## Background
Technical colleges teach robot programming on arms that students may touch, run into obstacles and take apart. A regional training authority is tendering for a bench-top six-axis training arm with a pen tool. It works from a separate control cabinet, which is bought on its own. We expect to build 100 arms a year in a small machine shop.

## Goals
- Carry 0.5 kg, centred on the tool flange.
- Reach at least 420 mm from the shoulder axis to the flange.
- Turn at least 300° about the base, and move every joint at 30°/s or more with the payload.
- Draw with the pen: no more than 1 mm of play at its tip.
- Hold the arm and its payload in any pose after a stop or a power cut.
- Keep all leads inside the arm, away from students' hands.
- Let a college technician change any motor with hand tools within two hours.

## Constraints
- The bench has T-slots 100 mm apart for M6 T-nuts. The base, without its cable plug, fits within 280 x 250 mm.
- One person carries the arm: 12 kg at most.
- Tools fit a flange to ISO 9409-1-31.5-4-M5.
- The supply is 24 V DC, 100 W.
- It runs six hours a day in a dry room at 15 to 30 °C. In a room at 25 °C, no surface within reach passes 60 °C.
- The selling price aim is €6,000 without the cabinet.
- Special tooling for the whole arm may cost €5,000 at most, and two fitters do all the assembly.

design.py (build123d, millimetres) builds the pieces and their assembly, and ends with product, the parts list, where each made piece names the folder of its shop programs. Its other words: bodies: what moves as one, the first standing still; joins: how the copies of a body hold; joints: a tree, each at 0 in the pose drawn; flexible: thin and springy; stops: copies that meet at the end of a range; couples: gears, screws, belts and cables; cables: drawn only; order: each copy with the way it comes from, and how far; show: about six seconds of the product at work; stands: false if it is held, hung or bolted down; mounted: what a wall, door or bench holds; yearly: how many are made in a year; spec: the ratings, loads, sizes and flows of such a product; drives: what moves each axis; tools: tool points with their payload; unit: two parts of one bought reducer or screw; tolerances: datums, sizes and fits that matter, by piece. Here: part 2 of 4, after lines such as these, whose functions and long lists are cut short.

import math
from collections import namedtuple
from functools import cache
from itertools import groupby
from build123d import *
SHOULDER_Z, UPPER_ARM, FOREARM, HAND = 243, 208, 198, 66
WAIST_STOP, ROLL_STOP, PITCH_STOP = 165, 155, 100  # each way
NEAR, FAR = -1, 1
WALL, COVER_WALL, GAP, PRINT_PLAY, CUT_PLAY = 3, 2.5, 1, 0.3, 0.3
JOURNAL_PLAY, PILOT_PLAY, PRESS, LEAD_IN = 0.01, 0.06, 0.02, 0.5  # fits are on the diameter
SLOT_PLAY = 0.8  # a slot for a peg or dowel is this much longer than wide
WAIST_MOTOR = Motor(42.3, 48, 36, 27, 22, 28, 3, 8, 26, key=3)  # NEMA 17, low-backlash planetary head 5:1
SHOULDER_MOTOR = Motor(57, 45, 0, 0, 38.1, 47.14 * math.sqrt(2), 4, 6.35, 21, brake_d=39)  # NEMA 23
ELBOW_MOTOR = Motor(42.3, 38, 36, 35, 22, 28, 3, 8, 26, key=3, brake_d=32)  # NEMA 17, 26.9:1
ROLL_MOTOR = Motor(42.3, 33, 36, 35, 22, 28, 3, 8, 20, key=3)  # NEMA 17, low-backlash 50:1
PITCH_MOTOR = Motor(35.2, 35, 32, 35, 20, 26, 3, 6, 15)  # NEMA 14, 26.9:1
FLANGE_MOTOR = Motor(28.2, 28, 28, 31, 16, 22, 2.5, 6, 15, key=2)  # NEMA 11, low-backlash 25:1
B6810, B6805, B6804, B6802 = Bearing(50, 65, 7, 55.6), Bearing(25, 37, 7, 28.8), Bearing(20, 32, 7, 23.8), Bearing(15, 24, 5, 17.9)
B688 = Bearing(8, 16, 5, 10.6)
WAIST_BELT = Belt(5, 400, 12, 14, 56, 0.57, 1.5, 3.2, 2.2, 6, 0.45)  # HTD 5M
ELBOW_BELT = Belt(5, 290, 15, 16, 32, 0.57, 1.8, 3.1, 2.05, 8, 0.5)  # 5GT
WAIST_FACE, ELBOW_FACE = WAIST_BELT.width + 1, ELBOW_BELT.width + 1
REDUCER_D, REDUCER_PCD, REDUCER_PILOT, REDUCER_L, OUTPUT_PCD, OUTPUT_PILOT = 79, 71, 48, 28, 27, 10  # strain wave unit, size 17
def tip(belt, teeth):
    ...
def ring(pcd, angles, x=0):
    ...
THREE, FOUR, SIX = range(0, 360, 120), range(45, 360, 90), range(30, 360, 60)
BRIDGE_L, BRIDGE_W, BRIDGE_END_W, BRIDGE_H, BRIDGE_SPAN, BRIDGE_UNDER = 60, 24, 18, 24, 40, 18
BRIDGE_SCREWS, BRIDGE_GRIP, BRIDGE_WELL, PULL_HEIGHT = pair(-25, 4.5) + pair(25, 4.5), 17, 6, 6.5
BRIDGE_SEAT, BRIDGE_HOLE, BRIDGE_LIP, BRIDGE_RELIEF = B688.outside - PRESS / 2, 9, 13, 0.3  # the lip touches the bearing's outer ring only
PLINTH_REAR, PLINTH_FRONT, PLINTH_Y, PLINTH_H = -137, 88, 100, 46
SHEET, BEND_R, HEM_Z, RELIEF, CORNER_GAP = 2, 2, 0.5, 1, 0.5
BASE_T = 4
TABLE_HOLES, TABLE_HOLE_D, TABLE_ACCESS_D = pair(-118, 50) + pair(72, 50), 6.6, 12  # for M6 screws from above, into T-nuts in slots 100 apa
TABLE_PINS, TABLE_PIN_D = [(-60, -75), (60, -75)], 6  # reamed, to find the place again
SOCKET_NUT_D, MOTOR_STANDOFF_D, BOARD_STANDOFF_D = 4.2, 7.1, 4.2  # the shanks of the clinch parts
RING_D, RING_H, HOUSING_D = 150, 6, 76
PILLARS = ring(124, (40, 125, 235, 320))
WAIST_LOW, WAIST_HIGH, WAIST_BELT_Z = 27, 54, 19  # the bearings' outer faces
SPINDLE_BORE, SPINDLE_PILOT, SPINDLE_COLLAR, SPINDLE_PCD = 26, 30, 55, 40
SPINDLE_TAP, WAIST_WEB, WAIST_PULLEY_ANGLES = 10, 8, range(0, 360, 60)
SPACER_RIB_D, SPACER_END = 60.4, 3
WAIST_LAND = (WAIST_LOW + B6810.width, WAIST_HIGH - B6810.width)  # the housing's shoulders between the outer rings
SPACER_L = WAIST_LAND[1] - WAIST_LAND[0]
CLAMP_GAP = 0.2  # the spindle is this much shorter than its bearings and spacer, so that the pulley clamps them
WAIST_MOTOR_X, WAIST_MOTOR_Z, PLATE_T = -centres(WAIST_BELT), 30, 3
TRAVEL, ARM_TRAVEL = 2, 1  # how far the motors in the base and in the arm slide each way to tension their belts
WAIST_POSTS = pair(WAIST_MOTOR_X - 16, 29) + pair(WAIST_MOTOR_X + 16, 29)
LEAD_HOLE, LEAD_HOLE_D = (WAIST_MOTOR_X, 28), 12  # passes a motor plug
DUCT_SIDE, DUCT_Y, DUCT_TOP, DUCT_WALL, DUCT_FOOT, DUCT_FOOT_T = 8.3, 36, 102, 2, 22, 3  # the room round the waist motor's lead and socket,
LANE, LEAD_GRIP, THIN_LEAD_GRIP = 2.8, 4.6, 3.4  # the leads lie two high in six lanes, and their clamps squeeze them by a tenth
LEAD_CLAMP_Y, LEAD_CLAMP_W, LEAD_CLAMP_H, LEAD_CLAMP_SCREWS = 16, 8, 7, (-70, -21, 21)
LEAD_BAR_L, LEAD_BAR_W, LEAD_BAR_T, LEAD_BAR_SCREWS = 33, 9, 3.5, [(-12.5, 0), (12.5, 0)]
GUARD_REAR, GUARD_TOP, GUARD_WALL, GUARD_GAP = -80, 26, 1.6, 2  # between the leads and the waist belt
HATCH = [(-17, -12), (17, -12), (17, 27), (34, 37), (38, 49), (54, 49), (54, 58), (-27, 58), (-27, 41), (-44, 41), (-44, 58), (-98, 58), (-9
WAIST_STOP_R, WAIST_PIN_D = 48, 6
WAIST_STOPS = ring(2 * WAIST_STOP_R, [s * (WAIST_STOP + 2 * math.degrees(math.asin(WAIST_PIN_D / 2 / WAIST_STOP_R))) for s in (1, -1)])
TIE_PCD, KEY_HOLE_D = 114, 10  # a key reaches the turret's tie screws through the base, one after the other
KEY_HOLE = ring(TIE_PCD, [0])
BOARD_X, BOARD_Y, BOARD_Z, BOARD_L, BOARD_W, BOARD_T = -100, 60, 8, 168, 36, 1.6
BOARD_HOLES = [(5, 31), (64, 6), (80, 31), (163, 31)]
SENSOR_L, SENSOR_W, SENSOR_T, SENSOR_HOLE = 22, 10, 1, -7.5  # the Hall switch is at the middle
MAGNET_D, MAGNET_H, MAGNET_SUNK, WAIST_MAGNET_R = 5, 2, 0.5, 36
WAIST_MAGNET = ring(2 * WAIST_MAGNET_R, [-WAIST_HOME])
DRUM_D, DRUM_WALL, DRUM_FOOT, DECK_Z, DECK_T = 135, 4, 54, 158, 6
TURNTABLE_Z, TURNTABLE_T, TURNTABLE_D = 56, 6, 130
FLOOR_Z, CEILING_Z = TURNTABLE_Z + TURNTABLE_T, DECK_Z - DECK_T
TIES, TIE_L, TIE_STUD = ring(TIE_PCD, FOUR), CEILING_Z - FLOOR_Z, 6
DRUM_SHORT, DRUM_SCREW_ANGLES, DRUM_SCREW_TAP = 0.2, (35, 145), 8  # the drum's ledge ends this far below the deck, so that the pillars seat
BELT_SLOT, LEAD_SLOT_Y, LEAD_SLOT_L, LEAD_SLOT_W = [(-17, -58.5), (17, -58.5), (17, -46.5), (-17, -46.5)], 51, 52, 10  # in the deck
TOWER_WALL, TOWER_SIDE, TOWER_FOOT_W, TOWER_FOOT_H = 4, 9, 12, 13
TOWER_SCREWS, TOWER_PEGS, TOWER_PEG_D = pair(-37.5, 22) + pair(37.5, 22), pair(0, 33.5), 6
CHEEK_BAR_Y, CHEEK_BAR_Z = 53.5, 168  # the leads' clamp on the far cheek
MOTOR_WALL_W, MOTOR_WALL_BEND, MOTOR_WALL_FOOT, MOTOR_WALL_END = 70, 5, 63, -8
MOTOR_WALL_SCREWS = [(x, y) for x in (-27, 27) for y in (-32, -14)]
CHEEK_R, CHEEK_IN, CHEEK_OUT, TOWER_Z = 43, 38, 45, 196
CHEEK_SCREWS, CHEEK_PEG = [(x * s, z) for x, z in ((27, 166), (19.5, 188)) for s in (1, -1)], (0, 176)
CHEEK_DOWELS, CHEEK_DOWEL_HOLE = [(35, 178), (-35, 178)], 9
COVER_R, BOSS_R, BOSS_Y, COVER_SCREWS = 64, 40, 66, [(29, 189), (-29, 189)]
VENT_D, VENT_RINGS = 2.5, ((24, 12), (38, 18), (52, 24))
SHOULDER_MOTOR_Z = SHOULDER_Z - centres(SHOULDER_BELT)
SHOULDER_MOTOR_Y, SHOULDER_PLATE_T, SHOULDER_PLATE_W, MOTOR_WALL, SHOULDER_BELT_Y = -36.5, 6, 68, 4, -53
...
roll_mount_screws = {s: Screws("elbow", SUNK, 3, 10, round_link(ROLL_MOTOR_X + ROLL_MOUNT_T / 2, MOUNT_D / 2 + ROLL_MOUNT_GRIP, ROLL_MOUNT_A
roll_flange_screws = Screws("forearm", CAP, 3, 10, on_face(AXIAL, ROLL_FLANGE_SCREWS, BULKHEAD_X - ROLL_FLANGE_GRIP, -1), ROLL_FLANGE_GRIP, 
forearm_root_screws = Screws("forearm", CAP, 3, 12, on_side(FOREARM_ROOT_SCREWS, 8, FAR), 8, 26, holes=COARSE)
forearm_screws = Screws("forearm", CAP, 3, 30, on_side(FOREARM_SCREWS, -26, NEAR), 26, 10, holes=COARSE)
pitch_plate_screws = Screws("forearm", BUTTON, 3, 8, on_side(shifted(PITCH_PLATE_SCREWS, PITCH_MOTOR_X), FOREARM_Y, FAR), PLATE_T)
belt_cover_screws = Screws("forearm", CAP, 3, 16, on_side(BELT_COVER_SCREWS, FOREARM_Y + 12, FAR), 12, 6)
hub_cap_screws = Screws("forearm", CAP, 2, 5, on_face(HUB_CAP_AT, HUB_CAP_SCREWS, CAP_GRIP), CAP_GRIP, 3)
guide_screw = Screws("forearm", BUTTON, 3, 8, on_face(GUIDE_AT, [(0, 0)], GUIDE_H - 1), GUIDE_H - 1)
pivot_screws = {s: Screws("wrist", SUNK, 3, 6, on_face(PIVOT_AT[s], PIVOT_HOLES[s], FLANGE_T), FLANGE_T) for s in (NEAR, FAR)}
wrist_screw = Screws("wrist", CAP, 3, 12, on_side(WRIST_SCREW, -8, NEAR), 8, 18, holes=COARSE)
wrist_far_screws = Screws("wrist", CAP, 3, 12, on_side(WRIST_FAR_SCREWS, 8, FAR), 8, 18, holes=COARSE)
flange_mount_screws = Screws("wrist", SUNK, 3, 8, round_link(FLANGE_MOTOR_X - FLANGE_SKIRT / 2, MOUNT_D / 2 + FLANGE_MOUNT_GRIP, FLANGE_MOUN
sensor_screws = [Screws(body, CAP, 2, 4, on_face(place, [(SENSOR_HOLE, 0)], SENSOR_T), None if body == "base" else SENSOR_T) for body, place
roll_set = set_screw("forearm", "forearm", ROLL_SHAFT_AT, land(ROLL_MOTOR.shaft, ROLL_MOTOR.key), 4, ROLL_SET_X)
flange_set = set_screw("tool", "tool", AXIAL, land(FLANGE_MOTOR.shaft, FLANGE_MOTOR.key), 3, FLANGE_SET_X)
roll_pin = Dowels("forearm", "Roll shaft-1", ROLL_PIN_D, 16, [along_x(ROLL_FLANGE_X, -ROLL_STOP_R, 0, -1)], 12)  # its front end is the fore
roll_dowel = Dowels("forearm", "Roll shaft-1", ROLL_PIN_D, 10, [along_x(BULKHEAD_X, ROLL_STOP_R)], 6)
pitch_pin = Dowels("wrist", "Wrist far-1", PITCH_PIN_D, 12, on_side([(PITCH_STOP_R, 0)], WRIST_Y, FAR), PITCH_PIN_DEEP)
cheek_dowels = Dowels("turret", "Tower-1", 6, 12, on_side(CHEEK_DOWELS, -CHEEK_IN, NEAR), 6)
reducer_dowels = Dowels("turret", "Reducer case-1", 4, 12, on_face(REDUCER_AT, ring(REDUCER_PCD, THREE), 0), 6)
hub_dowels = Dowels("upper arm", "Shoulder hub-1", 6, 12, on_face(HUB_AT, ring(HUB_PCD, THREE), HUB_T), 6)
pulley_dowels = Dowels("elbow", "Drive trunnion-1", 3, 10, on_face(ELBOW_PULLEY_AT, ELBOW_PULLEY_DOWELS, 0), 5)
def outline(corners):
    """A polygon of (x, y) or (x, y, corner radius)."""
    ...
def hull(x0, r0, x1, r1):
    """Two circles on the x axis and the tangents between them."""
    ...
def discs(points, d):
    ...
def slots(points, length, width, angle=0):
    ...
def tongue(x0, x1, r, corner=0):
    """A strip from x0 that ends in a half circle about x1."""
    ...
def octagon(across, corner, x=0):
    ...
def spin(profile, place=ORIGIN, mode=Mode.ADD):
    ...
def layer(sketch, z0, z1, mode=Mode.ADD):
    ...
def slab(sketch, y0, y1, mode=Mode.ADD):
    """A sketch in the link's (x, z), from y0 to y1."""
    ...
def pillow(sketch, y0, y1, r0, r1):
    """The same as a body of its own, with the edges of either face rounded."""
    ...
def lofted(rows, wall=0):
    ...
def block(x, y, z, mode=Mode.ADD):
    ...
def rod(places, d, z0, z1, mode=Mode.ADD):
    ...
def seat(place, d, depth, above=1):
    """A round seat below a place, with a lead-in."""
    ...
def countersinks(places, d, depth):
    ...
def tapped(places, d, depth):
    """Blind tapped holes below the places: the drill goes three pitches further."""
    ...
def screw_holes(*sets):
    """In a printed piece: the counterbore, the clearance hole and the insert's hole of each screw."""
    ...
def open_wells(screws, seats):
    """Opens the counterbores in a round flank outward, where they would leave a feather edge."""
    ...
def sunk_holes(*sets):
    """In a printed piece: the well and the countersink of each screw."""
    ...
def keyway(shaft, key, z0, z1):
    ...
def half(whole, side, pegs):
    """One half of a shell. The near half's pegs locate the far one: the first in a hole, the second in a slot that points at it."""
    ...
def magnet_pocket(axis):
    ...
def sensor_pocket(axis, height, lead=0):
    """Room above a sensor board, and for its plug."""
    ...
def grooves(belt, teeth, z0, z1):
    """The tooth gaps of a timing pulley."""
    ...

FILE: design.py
def plinth_holes():
    gearhead = slots([(WAIST_MOTOR_X, 0)], WAIST_MOTOR.head_d + 1 + 2 * TRAVEL, WAIST_MOTOR.head_d + 1)
    return [discs([(0, 0)], HOUSING_D + CUT_PLAY), discs(PILLARS, CLEAR[4]), discs(KEY_HOLE, KEY_HOLE_D), discs(WAIST_POSTS, MOTOR_STANDOFF_D), discs([LEAD_HOLE], LEAD_HOLE_D), gearhead,
            discs(TABLE_HOLES, TABLE_ACCESS_D), discs(WAIST_STOPS, WAIST_PIN_D + CUT_PLAY)]


def make_base_plate():
    x0, x1, y = PLINTH_REAR + SHEET + 0.5, PLINTH_FRONT - SHEET - 0.5, PLINTH_Y - SHEET - 0.5
    with BuildPart() as part:
        layer(outline([(x0, -y, 3), (x1, -y, 3), (x1, y, 3), (x0, y, 3)]), 0, BASE_T)
        layer(discs(TABLE_HOLES, TABLE_HOLE_D) + discs(TABLE_PINS, TABLE_PIN_D), 0, BASE_T, CUT)
        layer(outline([(x, y, 3) for x, y in HATCH]), 0, BASE_T, CUT)
        layer(outline(oblong(WAIST_MOTOR_X - 20, WAIST_MOTOR_X + 20, 34, 4)), 0, BASE_T, CUT)  # for the bridge, and for a key to tension the belt
        layer(discs(shifted(BOARD_HOLES, BOARD_X, BOARD_Y), BOARD_STANDOFF_D), 0, BASE_T, CUT)
        countersinks(base_screws.seats, 4, BASE_T)
        rod(sensor_screws[0].seats, 2, -SENSOR_T - BASE_T, 0, CUT)
        rod(lead_clamp_screws.seats, 3, -LEAD_CLAMP_H - BASE_T, 0, CUT)
        layer(discs(KEY_HOLE, KEY_HOLE_D), 0, BASE_T, CUT)
    return part.part


def lead_channel(body):
    """Under a lead bar. The step is over the wrist's thin leads."""
    side, deep, step = 3 * LANE + PRINT_PLAY, -LEAD_GRIP, -THIN_LEAD_GRIP
    channel = outline([(-side, 0), (side, 0), (side, deep, 1), (2 * LANE, deep), (2 * LANE, step), (0, step), (0, deep), (-side, deep, 1)])
    extrude(LEAD_BAR_AT[body] * (Plane.XZ * channel), LEAD_BAR_W, both=True, mode=CUT)


def round_waist_belt(gap):
    small, large = (tip(WAIST_BELT, teeth) + WAIST_BELT.back + gap for teeth in (WAIST_BELT.small, WAIST_BELT.large))
    return hull(WAIST_MOTOR_X, small, 0, large)


def make_lead_clamp():
    """Its foot spans the hatch and takes the bar. Its roof and fence keep the leads off the waist's pulley and belt."""
    edge, top = LEAD_CLAMP_Y - LEAD_CLAMP_W / 2, BASE_T + LEAD_CLAMP_H
    with BuildPart() as part:
        layer(round_waist_belt(GUARD_GAP + GUARD_WALL), BASE_T, GUARD_TOP)
        layer(round_waist_belt(GUARD_GAP), top, GUARD_TOP, CUT)
        block((GUARD_REAR, PLINTH_FRONT), (edge, PLINTH_Y), (BASE_T, GUARD_TOP), KEEP)
        block((GUARD_REAR, PLINTH_FRONT), (edge + LEAD_CLAMP_W, PLINTH_Y), (BASE_T, top - GUARD_WALL), CUT)
        sensor_pocket(0, LEAD_CLAMP_H - GUARD_WALL, 12)
        lead_channel("base")
        screw_holes(lead_clamp_screws, lead_bar_screws["base"])
    return part.part


def lead_bar_outline():
    return outline(oblong(-LEAD_BAR_L / 2, LEAD_BAR_L / 2, LEAD_BAR_W / 2))


def make_lead_bar():
    with BuildPart() as part:
        layer(lead_bar_outline(), 0, LEAD_BAR_T)
        countersinks(on_face(ORIGIN, LEAD_BAR_SCREWS, LEAD_BAR_T), 3, LEAD_BAR_T)
    return part.part


def make_waist_duct():
    """Covers the waist motor's lead and plug, and is open toward the motor, which can slide beside it."""
    x, start, end, side = WAIST_MOTOR_X, WAIST_MOTOR.frame / 2 + GAP, DUCT_Y + DUCT_WALL, DUCT_SIDE + DUCT_WALL
    with BuildPart() as part:
        for reach, top in ((DUCT_FOOT, PLINTH_H + DUCT_FOOT_T), (side, DUCT_TOP + DUCT_WALL)):
            layer(outline([(x - reach, start), (x + reach, start), (x + reach, end, 2), (x - reach, end, 2)]), PLINTH_H, top)
        block((x - DUCT_SIDE, x + DUCT_SIDE), (0, DUCT_Y), (0, DUCT_TOP), CUT)
        screw_holes(duct_screws)
    return part.part


def waist_housing_profile():
    bore, land, body, rim, top = (B6810.outside - PRESS) / 2, B6810.outside / 2 - 2, HOUSING_D / 2, RING_D / 2, PLINTH_H + RING_H
    low, high = WAIST_LAND
    return [(bore, WAIST_LOW, LEAD_IN), (body, WAIST_LOW, 1), (body, PLINTH_H), (rim, PLINTH_H, LEAD_IN), (rim, top, 2), (body, top), (body, WAIST_HIGH, LEAD_IN),
            (bore, WAIST_HIGH, LEAD_IN), (bore, high), (land, high), (land, low), (bore, low)]


def make_waist_housing():
    with BuildPart() as part:
        spin(waist_housing_profile())
        layer(discs(PILLARS, 4) + discs(KEY_HOLE, KEY_HOLE_D) + discs(WAIST_STOPS, WAIST_PIN_D - PRESS), PLINTH_H, PLINTH_H + RING_H, CUT)
    return part.part


def spindle_profile():
    bore, pilot, journal, collar = SPINDLE_BORE / 2, (SPINDLE_PILOT - PILOT_PLAY) / 2, (B6810.bore - JOURNAL_PLAY) / 2, SPINDLE_COLLAR / 2
    return [(bore, WAIST_LOW - 3, LEAD_IN), (pilot, WAIST_LOW - 3, LEAD_IN), (pilot, WAIST_LOW + CLAMP_GAP), (journal, WAIST_LOW + CLAMP_GAP, LEAD_IN), (journal, WAIST_HIGH),
            (collar, WAIST_HIGH, 0.3), (collar, TURNTABLE_Z, 0.3), (pilot, TURNTABLE_Z), (pilot, TURNTABLE_Z + 3, LEAD_IN), (bore, TURNTABLE_Z + 3, LEAD_IN)]


def make_spindle():
    with BuildPart() as part:
        spin(spindle_profile())
        tapped([p * Pos(0, 0, -TURNTABLE_T) for p in turntable_screws.seats], 4, SPINDLE_TAP)
        tapped([p * Pos(0, 0, -WAIST_WEB - CLAMP_GAP) for p in waist_pulley_screws.seats], 4, SPINDLE_TAP)
    return part.part


def spindle_spacer_profile():
    """Its rib keeps it centred between the bearings until the spindle is in."""
    bore, rim, rib, high, end = B6810.bore / 2 + 0.05, SPINDLE_COLLAR / 2, SPACER_RIB_D / 2, SPACER_L, SPACER_END
    return [(bore, 0, 0.3), (rim, 0, 0.3), (rim, end), (rib, end, 0.3), (rib, high - end, 0.3), (rim, high - end), (rim, high, 0.3), (bore, high, LEAD_IN)]


def make_spindle_spacer():
    with BuildPart() as part:
        spin(spindle_spacer_profile())
    return part.part


def waist_pulley_profile():
    bore, recess, rim, hub, top = SPINDLE_PILOT / 2, 31, tip(WAIST_BELT, WAIST_BELT.large), SPINDLE_COLLAR / 2, WAIST_LOW - WAIST_PULLEY_AT.position.Z
    return [(recess, 0, 1), (rim, 0, 0.3), (rim, WAIST_FACE, 0.3), (hub, WAIST_FACE), (hub, top, 0.3), (bore, top, LEAD_IN), (bore, top - WAIST_WEB, 1), (recess, top - WAIST_WEB)]


def make_waist_pulley():
    with BuildPart() as part:
        spin(waist_pulley_profile())
        grooves(WAIST_BELT, WAIST_BELT.large, 0, WAIST_FACE)
        rod([WAIST_PULLEY_AT.inverse() * p for p in waist_pulley_screws.seats], CLEAR[4], -WAIST_WEB, 0, CUT)
        layer(discs(WAIST_MAGNET, MAGNET_D + 0.1), 0, MAGNET_H, CUT)
    return part.part


def motor_plate(corners, motor, slot_places, slot_d=3, travel=ARM_TRAVEL, slot_angle=0, bridged=False):
    """A plate with the pilot and screw holes of a planetary head; its slots tension the belt."""
    with BuildPart() as part:
        layer(outline(corners), 0, PLATE_T)
        layer(discs([(0, 0)], motor.pilot + CUT_PLAY), 0, PLATE_T, CUT)
        layer(discs(ring(motor.pcd, FOUR), CLEAR[motor.screw]), 0, PLATE_T, CUT)
        layer(slots(slot_places, CLEAR[slot_d] + 2 * travel, CLEAR[slot_d], slot_angle), 0, PLATE_T, CUT)
        if bridged:
            countersinks(on_face(ORIGIN, ring(motor.pcd, FOUR), PLATE_T), motor.screw, PLATE_T)
            layer(discs(BRIDGE_SCREWS, 3), 0, PLATE_T, CUT)
    return part.part


def oblong(x0, x1, y, corner=2):
    return [(x0, -y, corner), (x1, -y, corner), (x1, y, corner), (x0, y, corner)]


def elbow_plate_outline(play=0, travel=0):
    tail, rear, front = -BRIDGE_L / 2 - play - travel, -22 - play - travel, 43 + play + travel
    side = [(tail, 10 + play, 2), (rear, 10 + play, 1.5), (rear, 23 + play, 2), (-8, 23 + play, 5), (8, 17 + play, 5), (front, 14 + play, 2)]
    return side + [(x, -y, r) for x, y, r in side[::-1]]


def make_waist_motor_plate():
    return motor_plate(oblong(-36, 36, 24, 3), WAIST_MOTOR, [(y, x - WAIST_MOTOR_X) for x, y in WAIST_POSTS], 4, TRAVEL, 90, bridged=True)


def make_elbow_motor_plate():
    return motor_plate(elbow_plate_outline(), ELBOW_MOTOR, ELBOW_PLATE_SCREWS, 4, bridged=True)


def make_pitch_motor_plate():
    return motor_plate(oblong(-22, 28, 20), PITCH_MOTOR, PITCH_PLATE_SCREWS)


def bridge_outline():
    x, y = BRIDGE_L / 2, BRIDGE_END_W / 2
    return outline([(-x, -y, 2), (0, -BRIDGE_W / 2, 30), (x, -y, 2), (x, y, 2), (0, BRIDGE_W / 2, 30), (-x, y, 2)])


def make_pinion_bridge():
    """Carries the end of a gearhead's shaft, and so most of the belt's pull. The shaft centres it before its screws are tightened."""
    with BuildPart() as part:
        layer(bridge_outline(), 0, BRIDGE_H)
        block((-BRIDGE_SPAN / 2, BRIDGE_SPAN / 2), (-BRIDGE_W, BRIDGE_W), (0, BRIDGE_UNDER), CUT)
        seat(Pos(0, 0, BRIDGE_UNDER) * Rot(180, 0, 0), BRIDGE_SEAT, B688.width)
        layer(discs([(0, 0)], BRIDGE_LIP), 0, BRIDGE_UNDER + B688.width + BRIDGE_RELIEF, CUT)
        layer(discs([(0, 0)], BRIDGE_HOLE) + discs(BRIDGE_SCREWS, CLEAR[3]), 0, BRIDGE_H, CUT)
        layer(discs(BRIDGE_SCREWS, BRIDGE_WELL), BRIDGE_GRIP, BRIDGE_H, CUT)
        rod([along_x(0, 0, PULL_HEIGHT, -1)], 4, 0, BRIDGE_L / 2, CUT)
    return part.part


def mount_profile(motor, thickness, skirt=0):
    """A round motor plate. Its rim lies in a seat that is milled with the bearing seats, and its bore takes the gearhead's pilot."""
    bore, rim, head = (motor.pilot + 2 * JOURNAL_PLAY) / 2, (MOUNT_D - 2 * JOURNAL_PLAY) / 2, motor.head_d / 2 + 0.3
    back = [(head, 0), (head, -skirt, 0.3)] if skirt else []
    return [(bore, 0, 0.3), *back, (rim, -skirt, LEAD_IN), (rim, thickness, LEAD_IN), (bore, thickness, 0.3)]


def make_roll_motor_plate():
    with BuildPart() as part:
        spin(mount_profile(ROLL_MOTOR, ROLL_MOUNT_T))
        countersinks(on_face(ORIGIN, ring(ROLL_MOTOR.pcd, FOUR), ROLL_MOUNT_T), ROLL_MOTOR.screw, ROLL_MOUNT_T)
        rod([ROLL_MOTOR_AT.inverse() * p for s in roll_mount_screws.values() for p in s.seats], 3, -MOUNT_D / 2, 0, CUT)
    return part.part


def make_flange_motor_plate():
    with BuildPart() as part:
        spin(mount_profile(FLANGE_MOTOR, PLATE_T, FLANGE_SKIRT))
        layer(discs(ring(FLANGE_MOTOR.pcd, FOUR), CLEAR[FLANGE_MOTOR.screw]), 0, PLATE_T, CUT)
        rod([FLANGE_MOTOR_AT.inverse() * p for p in flange_mount_screws.seats], 3, -MOUNT_D / 2, 0, CUT)
    return part.part


def make_junction_board():
    with BuildPart() as part:
        block((0, BOARD_L), (0, BOARD_W), (0, BOARD_T))
        layer(discs(BOARD_HOLES, 3.2), 0, BOARD_T, CUT)
    return part.part


def make_sensor_board():
    with BuildPart() as part:
        block((-SENSOR_L / 2, SENSOR_L / 2), (-SENSOR_W / 2, SENSOR_W / 2), (0, SENSOR_T))
        layer(discs([(SENSOR_HOLE, 0)], 2.2), 0, SENSOR_T, CUT)
    return part.part


# ================================================================ turret
def rim_holes(thickness):
    """For the drum's screws, in the turntable and in the deck."""
    return [radial(Rot(0, 0, angle), TURNTABLE_D / 2, thickness / 2) for angle in DRUM_SCREW_ANGLES]


def make_turntable():
    with BuildPart() as part:
        layer(discs([(0, 0)], TURNTABLE_D), 0, TURNTABLE_T)
        layer(discs([(0, 0)], SPINDLE_PILOT + CUT_PLAY), 0, TURNTABLE_T, CUT)
        countersinks(on_face(ORIGIN, ring(SPINDLE_PCD, SIX), TURNTABLE_T), 4, TURNTABLE_T)
        countersinks(on_face(ORIGIN, TIES, 0, -1), 4, TURNTABLE_T)
        layer(discs([(WAIST_STOP_R, 0)], WAIST_PIN_D - PRESS), 0, TURNTABLE_T, CUT)
        tapped(rim_holes(TURNTABLE_T), 3, DRUM_SCREW_TAP)
    return part.part


def lead_slot(grown=0):
    return slots([(0, LEAD_SLOT_Y)], LEAD_SLOT_L + 2 * grown, LEAD_SLOT_W + 2 * grown)


def make_deck():
    """Stands on the four tie pillars, and carries the tower and the shoulder motor."""
    with BuildPart() as part:
        layer(discs([(0, 0)], TURNTABLE_D), 0, DECK_T)
        layer(outline([(x, y, 3) for x, y in BELT_SLOT]) + lead_slot(), 0, DECK_T, CUT)
        layer(discs(TIES + MOTOR_WALL_SCREWS, 4) + discs(TOWER_PEGS, TOWER_PEG_D), 0, DECK_T, CUT)
        countersinks(on_face(ORIGIN, TOWER_SCREWS, 0, -1), 5, DECK_T)
        tapped(rim_holes(DECK_T), 3, DRUM_SCREW_TAP)
    return part.part


def make_shoulder_motor_plate():
    with BuildPart() as part:
        layer(outline(oblong(-SHOULDER_PLATE_W / 2, SHOULDER_PLATE_W / 2, SHOULDER_PLATE_W / 2, 3)), 0, SHOULDER_PLATE_T)
        layer(discs([(0, 0)], SHOULDER_MOTOR.pilot + CUT_PLAY), 0, SHOULDER_PLATE_T, CUT)
        layer(discs(ring(SHOULDER_MOTOR.pcd, FOUR) + TENSION_SCREWS, 4), 0, SHOULDER_PLATE_T, CUT)
    return part.part


def make_motor_wall():
    """A bent bracket that hangs under the deck. The shoulder motor slides on it to tension the belt."""
    inner, outer, under = MOTOR_WALL_Y, MOTOR_WALL_Y - MOTOR_WALL, CEILING_Z - MOTOR_WALL
    section = [(outer, MOTOR_WALL_FOOT), (inner, MOTOR_WALL_FOOT), (inner, under, MOTOR_WALL_BEND), (MOTOR_WALL_END, under), (MOTOR_WALL_END, CEILING_Z),
               (outer, CEILING_Z, MOTOR_WALL_BEND + MOTOR_WALL)]
    with BuildPart() as part:
        extrude(Plane.YZ * outline(section), MOTOR_WALL_W / 2, both=True)
        slab(motor_wall_slots(), outer, inner, CUT)
        layer(discs(MOTOR_WALL_SCREWS, CLEAR[4]), under, CEILING_Z, CUT)
    return part.part


def motor_wall_slots():
    return slots(shifted(TENSION_SCREWS, 0, SHOULDER_MOTOR_Z), CLEAR[4] + 2 * TRAVEL, CLEAR[4], 90) + slots([(0, SHOULDER_MOTOR_Z)], 22 + 2 * TRAVEL, 22, 90)


def drum_profile():
    """Turntable and deck sit in its rebates. It is screwed to both, and stiffens the tie pillars against the waist's torque."""
    outside, bore, rebate, ledge = DRUM_D / 2, DRUM_D / 2 - DRUM_WALL, (TURNTABLE_D + CUT_PLAY) / 2, CEILING_Z - DRUM_SHORT
    return [(rebate, DRUM_FOOT, 0.3), (outside, DRUM_FOOT, 1), (outside, DECK_Z, LEAD_IN), (rebate, DECK_Z, 0.3), (rebate, ledge), (bore, ledge), (bore, FLOOR_Z), (rebate, FLOOR_Z)]


def make_drum():
    with BuildPart() as part:
        spin(drum_profile())
        slab(slots(shifted(TENSION_SCREWS, 0, SHOULDER_MOTOR_Z), SLOT_H, SLOT_W, 90), -DRUM_D / 2, 0, CUT)
        slab(slots([(0, SHOULDER_MOTOR_Z)], WINDOW_H, WINDOW_W, 90), -DRUM_D / 2, 0, CUT)
        rod(drum_screws.seats, CLEAR[3], -DRUM_WALL - 1, 0, CUT)
    return part.part


def make_tower():
    """The hollow block on the deck that carries the cheeks."""
    inside = (TOWER_SIDE - CHEEK_IN, CHEEK_IN - TOWER_SIDE)
    with BuildPart() as part:
        slab(outline([(-CHEEK_R, DECK_Z), (CHEEK_R, DECK_Z), (CHEEK_R, TOWER_Z, 4), (-CHEEK_R, TOWER_Z, 4)]), -CHEEK_IN, CHEEK_IN)
        block((TOWER_WALL - CHEEK_R, CHEEK_R - TOWER_WALL), inside, (DECK_Z + TOWER_FOOT_H, TOWER_Z - TOWER_WALL), CUT)
        block((TOWER_FOOT_W - CHEEK_R, CHEEK_R - TOWER_FOOT_W), inside, (DECK_Z, DECK_Z + TOWER_FOOT_H), CUT)
        layer(discs(MOTOR_WALL_SCREWS, 7), DECK_Z, DECK_Z + GAP, CUT)  # over the tips of those screws
        for place in on_face(ORIGIN, TOWER_PEGS, DECK_Z, -1):
            spin([(0, 0), ((TOWER_PEG_D - PRINT_PLAY) / 2, 0), ((TOWER_PEG_D - PRINT_PLAY) / 2, 3, LEAD_IN), (0, 3)], place)
        spin([(0, 0), (6, 0), (6, 3, LEAD_IN), (0, 3)], along_y(CHEEK_PEG[0], CHEEK_IN, CHEEK_PEG[1], FAR))
        rod(cheek_dowels.mouths, cheek_dowels.d - PRESS, -CHEEK_DOWEL_HOLE, 0, CUT)
        screw_holes(*cheek_screws.values(), tower_screws)
    return part.part


def arch(r, foot):
    """The shoulder's side view: round on top, square down to foot."""
    return tongue(foot - SHOULDER_Z, 0, r).moved(Pos(0, SHOULDER_Z) * Rot(0, 0, 90))


def cheek(side):
    slab(arch(CHEEK_R, DECK_Z + PRINT_PLAY), side * CHEEK_IN, side * CHEEK_OUT)
    screw_holes(cheek_screws[side], cover_screws[side])


def dowel_slots():
    """Their flanks grip the dowels, and carry the shoulder's torque without play. Three point at the axis and centre the reducer; the tower's rear one points at its front dowel."""
    with BuildSketch() as sketch:
        with Locations((0, SHOULDER_Z)), PolarLocations(REDUCER_PCD / 2, len(THREE)):
            SlotOverall(reducer_dowels.d + SLOT_PLAY, reducer_dowels.d - PRESS)
        with Locations(CHEEK_DOWELS[1]):
            SlotOverall(cheek_dowels.d + SLOT_PLAY, cheek_dowels.d - PRESS)
    return sketch.sketch


def make_drive_cheek():
    with BuildPart() as part:
        cheek(NEAR)
        seat(along_y(0, -CHEEK_IN, SHOULDER_Z, FAR), REDUCER_PILOT + PRINT_PLAY, CHEEK_OUT - CHEEK_IN)
        rod(cheek_dowels.mouths[:1], cheek_dowels.d, 0, CHEEK_OUT - CHEEK_IN, CUT)
        slab(dowel_slots(), -CHEEK_OUT, -CHEEK_IN, CUT)
        screw_holes(reducer_screws, cheek_sets)
    return part.part

def make_bearing_cheek():
    mouth, depth = along_y(0, CHEEK_IN, SHOULDER_Z, NEAR), COLLAR_H - GAP + B6805.width
    with BuildPart() as part:
        cheek(FAR)
        seat(along_y(CHEEK_PEG[0], CHEEK_IN, CHEEK_PEG[1], NEAR), 12 + PRINT_PLAY, 3.5)
        rod([mouth], B6805.outside + 6, -depth - 3, 0)
        seat(mouth, B6805.outside, depth)
        rod([mouth], B6805.outside - 4, -depth - 3, 0, CUT)
        extrude(LEAD_BAR_AT["turret"] * lead_bar_outline(), CHEEK_OUT - CHEEK_BAR_Y)
        lead_channel("turret")
        sensor_pocket(1, 4, 11)
        screw_holes(sensor_screws[1], lead_bar_screws["turret"])
    return part.part


def shoulder_cover_body(wall):
    with BuildPart() as part:
        slab(arch(CHEEK_R - wall, DECK_Z + PRINT_PLAY - wall), -CHEEK_OUT, -BOSS_Y)
        layer(discs([(0, 0)], 2 * (COVER_R - wall)), TURNTABLE_Z, SHOULDER_Z + HUB_R, KEEP)
        add(pillow(discs([(0, SHOULDER_Z)], 2 * (BOSS_R - wall)), wall - BOSS_Y, -CHEEK_OUT, 3.5 - wall, 0))
    return part.part


def make_shoulder_cover():
    with BuildPart() as room:
        add(shoulder_cover_body(COVER_WALL))
        slab(discs(COVER_SCREWS, 9), -CHEEK_OUT, -BOSS_Y, CUT)
    with BuildPart() as part:
        add(shoulder_cover_body(0))
        add(room.part, mode=CUT)
        vents = [p for pcd, count in VENT_RINGS for p in ring(pcd, range(0, 360, 360 // count))]
        slab(discs(shifted(vents, 0, SHOULDER_Z), VENT_D), -BOSS_Y, -CHEEK_OUT, CUT)
        screw_holes(cover_screws[NEAR])
    return part.part


# ================================================================ upper arm
def shoulder_hub_profile():
    spigot, pilot = (OUTPUT_PILOT - PILOT_PLAY) / 2, HUB_PILOT / 2
    return [(0, -3), (spigot, -3, LEAD_IN), (spigot, 0), (HUB_D / 2, 0, LEAD_IN), (HUB_D / 2, HUB_T, LEAD_IN), (pilot, HUB_T), (pilot, -HUB_Y, LEAD_IN), (0, -HUB_Y)]


def make_shoulder_hub():
    with BuildPart() as part:
        spin(shoulder_hub_profile())
        layer(discs(ring(OUTPUT_PCD, SIX), CLEAR[5]), 0, -HUB_Y, CUT)
        layer(discs(ring(HUB_PCD, SIX), 4) + discs(ring(HUB_PCD, THREE), hub_dowels.d - PRESS), 0, HUB_T, CUT)
    return part.part


def stub_profile(flange, bearing, bore, length):
    """A flanged stub axle: its collar touches the bearing's inner ring only."""
    collar, journal = bearing.bore / 2 + 1.25, (bearing.bore - JOURNAL_PLAY) / 2
    return [(bore / 2, 0, 0.8), (flange / 2, 0, 0.3), (flange / 2, FLANGE_T, 0.2), (collar, FLANGE_T), (collar, FLANGE_T + COLLAR_H), (journal, FLANGE_T + COLLAR_H),
            (journal, length, LEAD_IN), (bore / 2, length, LEAD_IN)]


CABLE_TRUNNION = stub_profile(TRUNNION_D, B6805, TRUNNION_BORE, TRUNNION_L)
DRIVE_TRUNNION = stub_profile(TRUNNION_D, B6805, ELBOW_PULLEY_PILOT, TRUNNION_L)
CABLE_PIVOT = stub_profile(PIVOT_D, B6802, CABLE_PIVOT_BORE, FLANGE_T + COLLAR_H + B6802.width)
DRIVE_PIVOT_L = PITCH_BELT_Y + 5.5 - WRIST_Y + FLANGE_T
DRIVE_PIVOT = stub_profile(PIVOT_D, B6802, PIVOT_BORE, DRIVE_PIVOT_L)


def make_cable_trunnion():
    with BuildPart() as part:
        spin(CABLE_TRUNNION)
        countersinks(on_face(ORIGIN, ring(TRUNNION_PCD, TRUNNION_ANGLES), FLANGE_T), 3, FLANGE_T)
    return part.part


def make_drive_trunnion():
    with BuildPart() as part:
        spin(DRIVE_TRUNNION)
        countersinks(on_face(ORIGIN, ring(TRUNNION_PCD, TRUNNION_ANGLES), FLANGE_T), 3, FLANGE_T)
        layer(discs(ELBOW_PULLEY_SCREWS, 3) + discs(ELBOW_PULLEY_DOWELS, pulley_dowels.d - PRESS), 0, TRUNNION_L, CUT)
    return part.part


def elbow_pulley_profile():
    spigot, hub, rim, top = (ELBOW_PULLEY_PILOT - PILOT_PLAY) / 2, 14, tip(ELBOW_BELT, ELBOW_BELT.large), ELBOW_PULLEY_HUB + ELBOW_FACE
    return [(0, -3), (spigot, -3, LEAD_IN), (spigot, 0), (hub, 0, 0.3), (hub, ELBOW_PULLEY_HUB), (rim, ELBOW_PULLEY_HUB, 0.3), (rim, top, 0.3),
            (ELBOW_PULLEY_RECESS / 2, top, LEAD_IN), (ELBOW_PULLEY_RECESS / 2, ELBOW_WEB), (0, ELBOW_WEB)]


def make_elbow_pulley():
    with BuildPart() as part:
        spin(elbow_pulley_profile())
        grooves(ELBOW_BELT, ELBOW_BELT.large, ELBOW_PULLEY_HUB, ELBOW_PULLEY_HUB + ELBOW_FACE)
        layer(discs(ELBOW_PULLEY_SCREWS, CLEAR[3]) + discs(ELBOW_PULLEY_DOWELS, pulley_dowels.d), 0, ELBOW_WEB, CUT)
    return part.part


def arm_body(wall):
    with BuildPart() as part:
        add(pillow(hull(0, ARM_ROOT_R - wall, UPPER_ARM, ARM_TOP_R - wall), wall - ARM_Y, ARM_Y - wall, ARM_EDGE - wall, ARM_EDGE - wall))
        add(pillow(discs([(0, 0)], 2 * (HUB_R - wall)), wall - ARM_Y, ARM_Y - wall, *[0 if wall else 1.5] * 2))
        gap = outline([(x - wall, z + wall / 2) for x, z in CROTCH] + [(2 * UPPER_ARM, CROTCH[-1][1]), (2 * UPPER_ARM, CROTCH[0][1])])
        slab(gap, -(ARM_Y if wall else FORK_Y), ARM_Y if wall else FORK_Y, CUT)
    return part.part


@cache
def arm_shell():
    """Both halves of the upper arm: a hollow hub and limb, and a fork with the elbow's bearing seats."""
    with BuildPart() as room:
        add(arm_body(WALL))
        block((-HUB_R, 72), (HUB_Y + HUB_T, 0), (-HUB_R, HUB_R), CUT)  # the web that the reducer drives
        slab(discs(ARM_SCREWS, 9.5) + discs(ARM_PEGS, 7), -ARM_Y, ARM_Y, CUT)
        for s, x in ((NEAR, PULL_LUG_X - 4), (FAR, 90)):
            block((x, UPPER_ARM), (s * FORK_Y, s * ARM_Y), (-ARM_TOP_R, ARM_TOP_R), CUT)
        slab(discs([(0, 0)], TRUNNION_D + 4), ARM_Y - 10, ARM_Y, CUT)
    with BuildPart() as part:
        add(arm_body(0))
        add(room.part, mode=CUT)
        for s in (NEAR, FAR):
            mouth = along_y(UPPER_ARM, s * FORK_Y, 0, -s)
            seat(mouth, B6805.outside, COLLAR_H - GAP + B6805.width)
            rod([mouth], B6805.outside - 4, FORK_Y - ARM_Y, 0, CUT)
            slab(slots([(ARM_VENT_X, 0)], ARM_VENT_L, ARM_VENT_W, 90), s * ARM_Y, s * (ARM_Y - WALL), CUT)
            slab(slots([(ARM_VENT_X, 0)], ARM_VENT_L + 2 * ARM_VENT_RIM, ARM_VENT_W + 2 * ARM_VENT_RIM, 90), s * ARM_Y, s * (ARM_Y - 1), CUT)
            layer(slots([(x, s * MOTOR_VENT_Y) for x in BACK_VENTS], MOTOR_VENT_L, ARM_VENT_W, 90), ARM_ROOT_R, ARM_TOP_R, CUT)
            extrude(Plane.YZ.offset(CROTCH[0][0]) * slots([(s * MOTOR_VENT_Y, z) for z in CROTCH_VENTS], MOTOR_VENT_L, ARM_VENT_W), -WALL, mode=CUT)
        screw_holes(arm_screws, *arm_cover_screws.values(), *arm_lug_screws.values())
    return part.part


def make_upper_arm_near():
    with BuildPart() as part:
        half(arm_shell(), NEAR, ARM_PEGS)
        slab(discs([(0, 0)], 2 * (HUB_R - WALL - PRINT_PLAY)), 0, WEB_Y)
        seat(along_y(0, -ARM_Y, 0, NEAR), REDUCER_D + 3, WALL)
        seat(along_y(0, HUB_Y + HUB_T, 0, NEAR), HUB_PILOT + PRINT_PLAY, 10)
        slab(outline(elbow_plate_outline(PRINT_PLAY, ARM_TRAVEL)).moved(Pos(ELBOW_MOTOR_X, 0)), -ARM_Y, PLATE_T - ARM_Y, CUT)
        slab(slots([(ELBOW_MOTOR_X, 0)], ELBOW_MOTOR.head_d + 1 + 2 * ARM_TRAVEL, ELBOW_MOTOR.head_d + 1), PLATE_T - ARM_Y, -FORK_Y, CUT)
        slab(slots(shifted(BRIDGE_SCREWS, ELBOW_MOTOR_X), 4 + 2 * ARM_TRAVEL, 4), PLATE_T - ARM_Y, PLATE_T + GAP - ARM_Y, CUT)  # under the tips of the bridge's screws
        slab(outline(oblong(PULL_LUG_X, PULL_LUG_X + PULL_LUG_T, PULL_LUG_W / 2)), -ARM_Y, -ARM_Y - 2 * PULL_HEIGHT)
        rod(hub_dowels.mouths, hub_dowels.d, 0, WEB_Y - HUB_Y - HUB_T, CUT)
        screw_holes(hub_screws, elbow_plate_screws, pull_screw)
    return part.part


def elbow_motor_room(y0, y1):
    """Clears the motor's back at both ends of its slide."""
    for x in (-ARM_TRAVEL, ARM_TRAVEL):
        slab(octagon(ELBOW_MOTOR.frame + 1, 4, ELBOW_MOTOR_X + x), y0, y1, CUT)


def make_upper_arm_far():
    with BuildPart() as part:
        half(arm_shell(), FAR, ARM_PEGS)
        seat(SHOULDER_TRUNNION_AT * Pos(0, 0, FLANGE_T), TRUNNION_D + PRINT_PLAY, FLANGE_T)
        rod([SHOULDER_TRUNNION_AT], TRUNNION_BORE + 4, -10, 0, CUT)
        elbow_motor_room(FORK_Y, ARM_Y)
        block((77, ELBOW_MOTOR_X), (FORK_Y, ARM_Y), (-7.5, 7.5), CUT)  # the leads' way under the cover
        rod([CLIP_AT], CLIP_W, ARM_Y - CLIP_AT.position.Y, 0)
        sensor_pocket(2, 8, 12)
        magnet_pocket(1)
        screw_holes(shoulder_trunnion_screws, sensor_screws[2], clip_screw)
    return part.part


def arm_cover_body(wall):
    step, top = wall - ARM_COVER_STEP_Y, wall - ARM_COVER_Y
    with BuildPart() as part:
        add(pillow(hull(ARM_COVER_X, ARM_COVER_ROOT_R - wall, UPPER_ARM, ARM_COVER_R - wall), step, -ARM_Y, ARM_COVER_EDGE - wall, 0))
        add(pillow(hull(ARM_COVER_X, PANEL_ROOT_R - wall, UPPER_ARM, PANEL_R - wall), top, step, PANEL_EDGE - wall, 0))
    return part.part


def make_arm_cover():
    with BuildPart() as room:
        add(arm_cover_body(COVER_WALL))
        slab(discs(ARM_COVER_SCREWS, 8) + discs(ARM_COVER_LUGS, 8), -ARM_COVER_Y, -ARM_Y, CUT)
        slab(discs([(UPPER_ARM, 0)], 2 * CAP_R), -ARM_COVER_Y, 4 - ARM_COVER_Y, CUT)
    with BuildPart() as part:
        add(arm_cover_body(0))
        slab(discs([(UPPER_ARM, 0)], 2 * CAP_R), -ARM_COVER_Y, -ARM_COVER_STEP_Y)
        slab(discs(ARM_COVER_LUGS, 8), -ARM_Y - 4, -ARM_Y)
        add(room.part, mode=CUT)
        elbow_motor_room(-ARM_Y - 4.5, -ARM_Y)
        layer(slots([(x, -COVER_VENT_Y) for x in COVER_VENTS], COVER_VENT_L, COVER_VENT_W, 90), PANEL_ROOT_R, ARM_COVER_R, CUT)
        seat(CAP_AT[NEAR], CAP_HOLE, 5)
        screw_holes(arm_cover_screws[NEAR], arm_lug_screws[NEAR], cap_screws[NEAR])
    return part.part


def make_elbow_cap():
    pilot = (CAP_HOLE - PRINT_PLAY) / 2
    with BuildPart() as part:
        spin([(0, 0), (pilot - 2, 0), (pilot - 2, -2), (pilot, -2, LEAD_IN), (pilot, 0), (CAP_R, 0), (CAP_R, CAP_T), (0, CAP_T)])
        fillet(part.faces().sort_by(Axis.Z)[-1].edges(), 1.5)
        layer(discs(CAP_SCREWS, CLEAR[2]), 0, CAP_T, CUT)
        layer(discs(CAP_SCREWS, 4.4), CAP_GRIP, CAP_T, CUT)
    return part.part


# ================================================================ elbow
def stop_groove():
    """The roll pin's way round the elbow's nose, and the lug that ends it."""
    lug, r = 180 - ROLL_STOP - math.degrees(math.asin(ROLL_PIN_D / 2 / ROLL_STOP_R)), ROLL_STOP_R + ROLL_PIN_D / 2 + 0.5
    return discs([(0, 0)], 2 * r) - outline([(0, 0), *ring(4 * r, (-lug, lug))])


@cache
def elbow_shell():
    """Both halves of the elbow: the roll motor lies across the elbow axis, and two bulkheads hold the roll bearings."""
    rear, front, (first, second) = ELBOW_ROWS[0][0], ELBOW_ROWS[-1][0], ROLL_BEARINGS
    across, high, motor_front = (-ELBOW_Y, ELBOW_Y), (-40, 40), ROLL_MOTOR_X - ROLL_MOTOR.head_l
    with BuildPart() as room:
        add(lofted(ELBOW_ROWS, WALL))
        for x in ((rear - 1, rear + COVER_WALL), (ROLL_MOTOR_X - 3, first + B6804.width + 2), PARTITION, (second - 2, front + 1)):
            block(x, across, high, CUT)
        slab(discs(ELBOW_SCREWS + ELBOW_REAR_SCREWS, 8.6) + discs(ELBOW_PEGS, 7), -ELBOW_Y, ELBOW_Y, CUT)
        for s in (NEAR, FAR):
            slab(discs([(0, 0)], TRUNNION_D + 2), s * 17, s * ELBOW_Y, CUT)
            block((rear, motor_front), (s * 20, s * ELBOW_Y), (-15, 15), CUT)
        block((first, PARTITION[1]), (17, ELBOW_Y), (-12, 12), CUT)
    with BuildPart() as part:
        add(lofted(ELBOW_ROWS))
        chamfer(part.faces().sort_by(Axis.X)[0].edges(), 2.8)
        add(room.part, mode=CUT)
        extrude(Plane.YZ.offset(rear + COVER_WALL) * octagon(ROLL_MOTOR.frame + 0.9, 4), motor_front + 0.4 - rear - COVER_WALL, mode=CUT)
        rod([AXIAL], 30, rear, rear + WALL, CUT)  # lets the motor's heat out
        rod([AXIAL], ROLL_MOTOR.head_d + 1, motor_front, ROLL_MOTOR_X, CUT)
        rod([AXIAL], MOUNT_D, *ROLL_MOUNT_SEAT, CUT)
        for x in ((ROLL_MOTOR_X, first + B6804.width + 2), (second - 2, front)):
            rod([AXIAL], B6804.outside - 3, *x, CUT)
        rod([AXIAL], B6804.bore + 3, *PARTITION, CUT)
        for x in ROLL_SEATS:
            rod([AXIAL], B6804.outside, *x, CUT)
        extrude(Plane.YZ.offset(front) * stop_groove(), -ROLL_STOP_DEPTH, mode=CUT)
        block(PARTITION, (-4, 9), (TUNNEL_Z + 0.5, -20), CUT)  # the leads' way to their coil
        for s in (NEAR, FAR):
            seat(TRUNNION_AT[s] * Pos(0, 0, FLANGE_T), TRUNNION_D + PRINT_PLAY, FLANGE_T)
        screw_holes(elbow_screws, elbow_rear_screws, *trunnion_screws.values())
        sunk_holes(*roll_mount_screws.values())
    return part.part


def make_elbow_near():
    with BuildPart() as part:
        half(elbow_shell(), NEAR, ELBOW_PEGS)
        open_wells(elbow_screws, elbow_screws.seats[1:])  # the two in the nose
    return part.part


def make_elbow_far():
    start, grip, end = ROLL_MOTOR_X - 4, ROLL_BEARINGS[0], ROLL_BEARINGS[0] + B6804.width + 3
    with BuildPart() as part:
        half(elbow_shell(), FAR, ELBOW_PEGS)
        rod([TRUNNION_AT[FAR]], TRUNNION_BORE + 2, -8, 0, CUT)
        block((-6, 6), (12, ELBOW_Y - FLANGE_T), (-TRUNNION_D / 2 - 2, 0), CUT)  # the leads' way past the gearhead
        block((start, grip), (0, 13.5), (TUNNEL_Z - 2, -21), CUT)  # their tunnel
        block((grip, end), (0, 13.5), (-24, -20.5), CUT)
        block((grip, end), (0, 4 * WRIST_LEAD), (TUNNEL_Z - 0.45 * WRIST_LEAD, TUNNEL_Z + 0.45 * WRIST_LEAD), CUT)  # grips the four that go on to the forearm
        rod(roll_set.seats, 3, 0, 30, CUT)  # for the set screw's key
        rod([MAGNETS[2][1]], MAGNET_D + 4, -MAGNET_SUNK, 6)
        sensor_pocket(3, 5)
        magnet_pocket(2)
        screw_holes(sensor_screws[3])
    return part.part


def roll_shaft_profile():
    journal, collar, flange = (B6804.bore - JOURNAL_PLAY) / 2, 11.5, ROLL_FLANGE_D / 2
    start, groove, shoulder, face = ROLL_MOTOR_X + PLATE_T + GAP, ROLL_BEARINGS[1], ROLL_BEARINGS[1] + B6804.width, BULKHEAD_X
    socket, bore, floor = ROLL_MOTOR.shaft / 2, ROLL_BORE / 2, ROLL_BORE_END
    root, flank = CIRCLIP_GROOVE[0] / 2, groove - CIRCLIP_GROOVE[1]
    return [(socket, start, LEAD_IN), (journal, start, LEAD_IN), (journal, flank), (root, flank), (root, groove), (journal, groove),
            (journal, shoulder), (collar, shoulder), (collar, ROLL_FLANGE_X), (flange, ROLL_FLANGE_X, 0.3), (flange, face, LEAD_IN),
            (bore, face, 1), (bore, floor), (socket, floor - 0.6 * (bore - socket))]


def roll_window(grown=0):
    x, side, corner = ROLL_WINDOW
    return Plane.YZ * outline([(y, x + z, corner + grown) for y, z, _ in oblong(-side / 2 - grown, side / 2 + grown, side / 2 + grown)])


def make_roll_shaft():
    own = ROLL_SHAFT_AT.inverse()
    with BuildPart() as part:
        spin(roll_shaft_profile())
        keyway(ROLL_MOTOR.shaft, ROLL_MOTOR.key, 0, ROLL_BORE_END)
        extrude(roll_window(), B6804.bore / 2, mode=CUT)
        rod([radial(ORIGIN, 0, ROLL_SET_X)], 3, 0, B6804.bore / 2, CUT)
        rod([own * MAGNETS[3][1]], MAGNET_D + 0.1, -1, MAGNET_H, CUT)
        rod([own * p for p in roll_pin.mouths + roll_dowel.mouths], ROLL_PIN_D - PRESS, -ROLL_FLANGE_T, 0, CUT)
        rod([own * p for p in roll_flange_screws.seats], CLEAR[3], -ROLL_FLANGE_GRIP, 0, CUT)
        rod([own * p for p in roll_flange_screws.seats], ROLL_FLANGE_WELL, 0, ROLL_FLANGE_T - ROLL_FLANGE_GRIP, CUT)
    return part.part


# ================================================================ forearm
def forearm_body(wall):
    join = FOREARM_ROWS[-1][0]
    with BuildPart() as part:
        add(pillow(tongue(join - 20, FOREARM, FOREARM_R - wall), wall - FOREARM_Y, FOREARM_Y - wall, FOREARM_EDGE - wall, FOREARM_EDGE - wall))
        split(bisect_by=Plane.YZ.offset(join), keep=Keep.TOP)
        add(lofted(FOREARM_ROWS, wall))
    return part.part


@cache
def forearm_shell():
    """Both halves of the forearm: round at the roll joint, forked at the wrist. The near half comes off by itself, and frees the wrist."""
    start, across, high = FOREARM_ROWS[0][0], (-FOREARM_Y, FOREARM_Y), (-2 * FOREARM_R, 2 * FOREARM_R)
    with BuildPart() as room:
        add(forearm_body(WALL))
        block((start - 1, BULKHEAD_X + BULKHEAD_T), across, high, CUT)
        block((WRIST_CROTCH - WALL, 2 * FOREARM), across, high, CUT)
        block((BELT_COVER_X, WRIST_CROTCH), (WRIST_FORK_Y, FOREARM_Y), high, CUT)
        block((140, WRIST_CROTCH), (-WRIST_FORK_Y, -FOREARM_Y), high, CUT)
        slab(discs(FOREARM_SCREWS, 8), -FOREARM_Y, FOREARM_Y, CUT)
        slab(discs(FOREARM_PEGS, 7), -6, 6, CUT)
    with BuildPart() as part:
        add(forearm_body(0))
        slab(tongue(BELT_COVER_X, FOREARM, BELT_COVER_R, 6), 8, FOREARM_Y)  # the belt cover's pad
        add(room.part, mode=CUT)
        block((WRIST_CROTCH, 2 * FOREARM), (-WRIST_FORK_Y, WRIST_FORK_Y), high, CUT)
        seat(along_x(start, way=-1), ROLL_FLANGE_D + PRINT_PLAY, BULKHEAD_X - start)
        screw_holes(forearm_screws, forearm_root_screws)
    return part.part


def bulkhead(play, mode):
    """The wall that the roll shaft's flange is bolted to. It is all on the far half, and reaches into a pocket of the near one."""
    with BuildSketch() as sketch:
        Circle(ROLL_FLANGE_D / 2 - play)
        Rectangle(ROLL_FLANGE_D, BULKHEAD_H - 2 * play, mode=KEEP)
    extrude(Plane.YZ.offset(BULKHEAD_X) * sketch.sketch, BULKHEAD_T, mode=mode)


def pitch_groove():
    """The way of the wrist's stop pin."""
    end = PITCH_STOP - math.degrees((PITCH_GROOVE_W - PITCH_PIN_D) / 2 / PITCH_STOP_R)
    with BuildSketch() as sketch:
        with BuildLine() as way:
            CenterArc((FOREARM, 0), PITCH_STOP_R, -end, 2 * end)
        SlotArc(way.edge(), PITCH_GROOVE_W)
    return sketch.sketch


def make_forearm_near():
    high = PITCH_MOTOR.frame / 2 + 0.5
    rear, front = PITCH_MOTOR_X - high - ARM_TRAVEL, PITCH_MOTOR_X + high + ARM_TRAVEL
    opening = [(rear - 5.5, -7), (rear, -7), (rear, -21.5), (rear + 11, -21.5), (rear + 14, -high), (front - 3, -high), (front + 4, -9),
               (front + 4, -2), (front, 1), (front, high - 3), (front - 3, high), (rear + 3, high), (rear, high - 3), (rear, 7), (rear - 5.5, 7)]
    with BuildPart() as part:
        half(forearm_shell(), NEAR, FOREARM_PEGS)
        bulkhead(0, CUT)
        slab(outline(opening), -FOREARM_Y - 1, -12, CUT)  # for the motor, its plug and two leads
        slab(hull(GUIDE_X, GUIDE_D / 2 + 1.5, FOREARM, HUB_CAP_R + 0.8), -FOREARM_Y, -RECESS_Y, CUT)
        seat(HUB_CAP_AT, B6802.outside, RECESS_Y - WRIST_FORK_Y)
        screw_holes(hub_cap_screws, guide_screw)
    return part.part


def forearm_dowel_holes():
    return [along_x(BULKHEAD_X, s * ROLL_STOP_R, 0, -1) for s in (NEAR, FAR)]


def make_forearm_far():
    mouth = along_y(FOREARM, WRIST_FORK_Y, 0, NEAR)
    with BuildPart() as part:
        half(forearm_shell(), FAR, FOREARM_PEGS)
        bulkhead(PRINT_PLAY, Mode.ADD)
        seat(along_x(BULKHEAD_X, way=-1), FOREARM_LEAD_HOLE, BULKHEAD_T)
        rod(forearm_dowel_holes(), ROLL_PIN_D, -BULKHEAD_T, 0, CUT)
        slab(pitch_groove(), WRIST_FORK_Y, WRIST_FORK_Y + PITCH_GROOVE_DEPTH, CUT)
        seat(mouth, B6802.outside, COLLAR_H - GAP + B6802.width)
        rod([mouth], B6802.outside - 3, WRIST_FORK_Y - FOREARM_Y, 0, CUT)
        slab(outline(oblong(PITCH_MOTOR_X - 22.3 - ARM_TRAVEL, PITCH_MOTOR_X + 28.3 + ARM_TRAVEL, 20.3)), FOREARM_Y - PLATE_T, FOREARM_Y, CUT)
        slab(slots([(PITCH_MOTOR_X, 0)], PITCH_MOTOR.head_d + 1 + 2 * ARM_TRAVEL, PITCH_MOTOR.head_d + 1), WRIST_FORK_Y, FOREARM_Y, CUT)
        block((PITCH_MOTOR_X, WRIST_CROTCH - WALL), (WRIST_FORK_Y, FOREARM_Y), (-5, 5), CUT)  # the sensor lead's way in
        sensor_pocket(4, 8, 12)
        screw_holes(roll_flange_screws, pitch_plate_screws, belt_cover_screws, sensor_screws[4])
        rod(pitch_plate_screws.seats, pitch_plate_screws.d + 1, WRIST_FORK_Y - FOREARM_Y, 0, CUT)  # these inserts' holes go through the wall
        open_wells(forearm_root_screws, forearm_root_screws.seats)
    return part.part


def make_belt_cover():
    with BuildPart() as room:
        add(pillow(tongue(BELT_COVER_X + COVER_WALL, FOREARM, BELT_COVER_R - COVER_WALL, 6 - COVER_WALL), FOREARM_Y, BELT_COVER_Y - COVER_WALL, 0, 1))
        slab(discs(BELT_COVER_SCREWS, 8.6), FOREARM_Y, BELT_COVER_Y, CUT)
    with BuildPart() as part:
        add(pillow(tongue(BELT_COVER_X, FOREARM, BELT_COVER_R, 6), FOREARM_Y, BELT_COVER_Y, 0, 3.5))
        add(room.part, mode=CUT)
        screw_holes(belt_cover_screws)
    return part.part


def make_hub_cap():
    """Holds the near wrist bearing's outer ring, and the leads' grommet."""
    spigot, lip, reach = (B6802.outside - PRINT_PLAY) / 2, B6802.outside / 2 - 2, WRIST_Y + COLLAR_H + B6802.width - RECESS_Y
    with BuildPart() as part:
        spin([(lip, reach), (spigot, reach, 0.3), (spigot, 0), (HUB_CAP_R, 0), (HUB_CAP_R, HUB_CAP_T, 1), (GROMMET_HOLE / 2, HUB_CAP_T), (GROMMET_HOLE / 2, HUB_CAP_T - GROMMET_WEB), (lip, HUB_CAP_T - GROMMET_WEB)])
        layer(discs(HUB_CAP_SCREWS, CLEAR[2]), 0, HUB_CAP_T, CUT)
        layer(discs(HUB_CAP_SCREWS, 4.4), CAP_GRIP, HUB_CAP_T, CUT)
    return part.part


def make_lead_guide():
    r = GUIDE_D / 2
    with BuildPart() as part:
        spin([(1.7, 0), (r - 2, 0), (r - 2, 2), (r, GUIDE_H - 1.5), (r, GUIDE_H, LEAD_IN), (3.2, GUIDE_H), (3.2, GUIDE_H - 1), (1.7, GUIDE_H - 1)])
    return part.part

# ================================================================ wrist
@cache
def wrist_shell():
    """Both halves of the wrist: the flange motor lies across the pitch axis, with room for the leads above it."""
    plate, motor_front, across = FLANGE_MOTOR_X + PLATE_T, FLANGE_MOTOR_X - FLANGE_MOTOR.head_l, (-WRIST_Y, WRIST_Y)
    with BuildSketch() as inside:
        add(outline(WRIST_OUTLINE))
        offset(amount=-COVER_WALL)
    with BuildPart() as room:
        add(pillow(inside.sketch, COVER_WALL - WRIST_Y, WRIST_Y - COVER_WALL, WRIST_EDGE - COVER_WALL, WRIST_EDGE - COVER_WALL))
        block((FLANGE_MOUNT_SEAT[0] - 2, WRIST_FRONT), across, (-30, MOUNT_D / 2 + 3), CUT)
        block((FLANGE_BEARING_X - 1, WRIST_FRONT), across, (0, 40), CUT)
        rod([MAGNETS[4][1]], MAGNET_D + 4, 0, MAGNET_H + 1.5, CUT)
        rod(pitch_pin.mouths, 10, -PITCH_PIN_DEEP, 0, CUT)
        block(WRIST_GRIP_X, (-6, 6), (WRIST_GRIP_Z - 4.5, WRIST_SCREW[0][1]), CUT)  # the lug that grips the leads
        slab(discs(WRIST_SCREW + WRIST_FAR_SCREWS, 8.6) + discs(WRIST_PEGS, 8.6), *across, CUT)
        for s in (NEAR, FAR):
            slab(discs([(0, 0)], PIVOT_D + 3), s * (FLANGE_MOTOR.frame / 2 + 0.4), s * WRIST_Y, CUT)
    with BuildPart() as part:
        add(pillow(outline(WRIST_OUTLINE), *across, WRIST_EDGE, WRIST_EDGE))
        add(room.part, mode=CUT)
        rod([AXIAL], FLANGE_MOTOR.head_d + 1, motor_front, FLANGE_BEARING_X - 2, CUT)
        rod([AXIAL], MOUNT_D, *FLANGE_MOUNT_SEAT, CUT)
        rod([AXIAL], B6802.outside - 3, plate, WRIST_FRONT, CUT)
        rod([AXIAL], B6802.outside, *FLANGE_SEAT, CUT)
        rod(flange_set.seats, 3, 0, 35, CUT)  # for the set screw's key
        for s in (NEAR, FAR):
            seat(PIVOT_AT[s] * Pos(0, 0, FLANGE_T), PIVOT_D + PRINT_PLAY, FLANGE_T)
            layer(slots([(x, s * WRIST_VENT_Y) for x in WRIST_VENTS], WRIST_VENT_L, WRIST_VENT_W, 90), -30, -20, CUT)
            extrude(Plane.YZ.offset(-30) * slots([(s * WRIST_VENT_Y, z) for z in WRIST_VENTS], WRIST_VENT_L, WRIST_VENT_W), 7, mode=CUT)
        screw_holes(wrist_screw, wrist_far_screws, *pivot_screws.values())
    return part.part


def make_wrist_near():
    with BuildPart() as part:
        half(wrist_shell(), NEAR, WRIST_PEGS)
        slab(slots([(0, 10)], 31, 9, 90), FLANGE_T - WRIST_Y, -10, CUT)  # the leads' way up past the motor
    return part.part
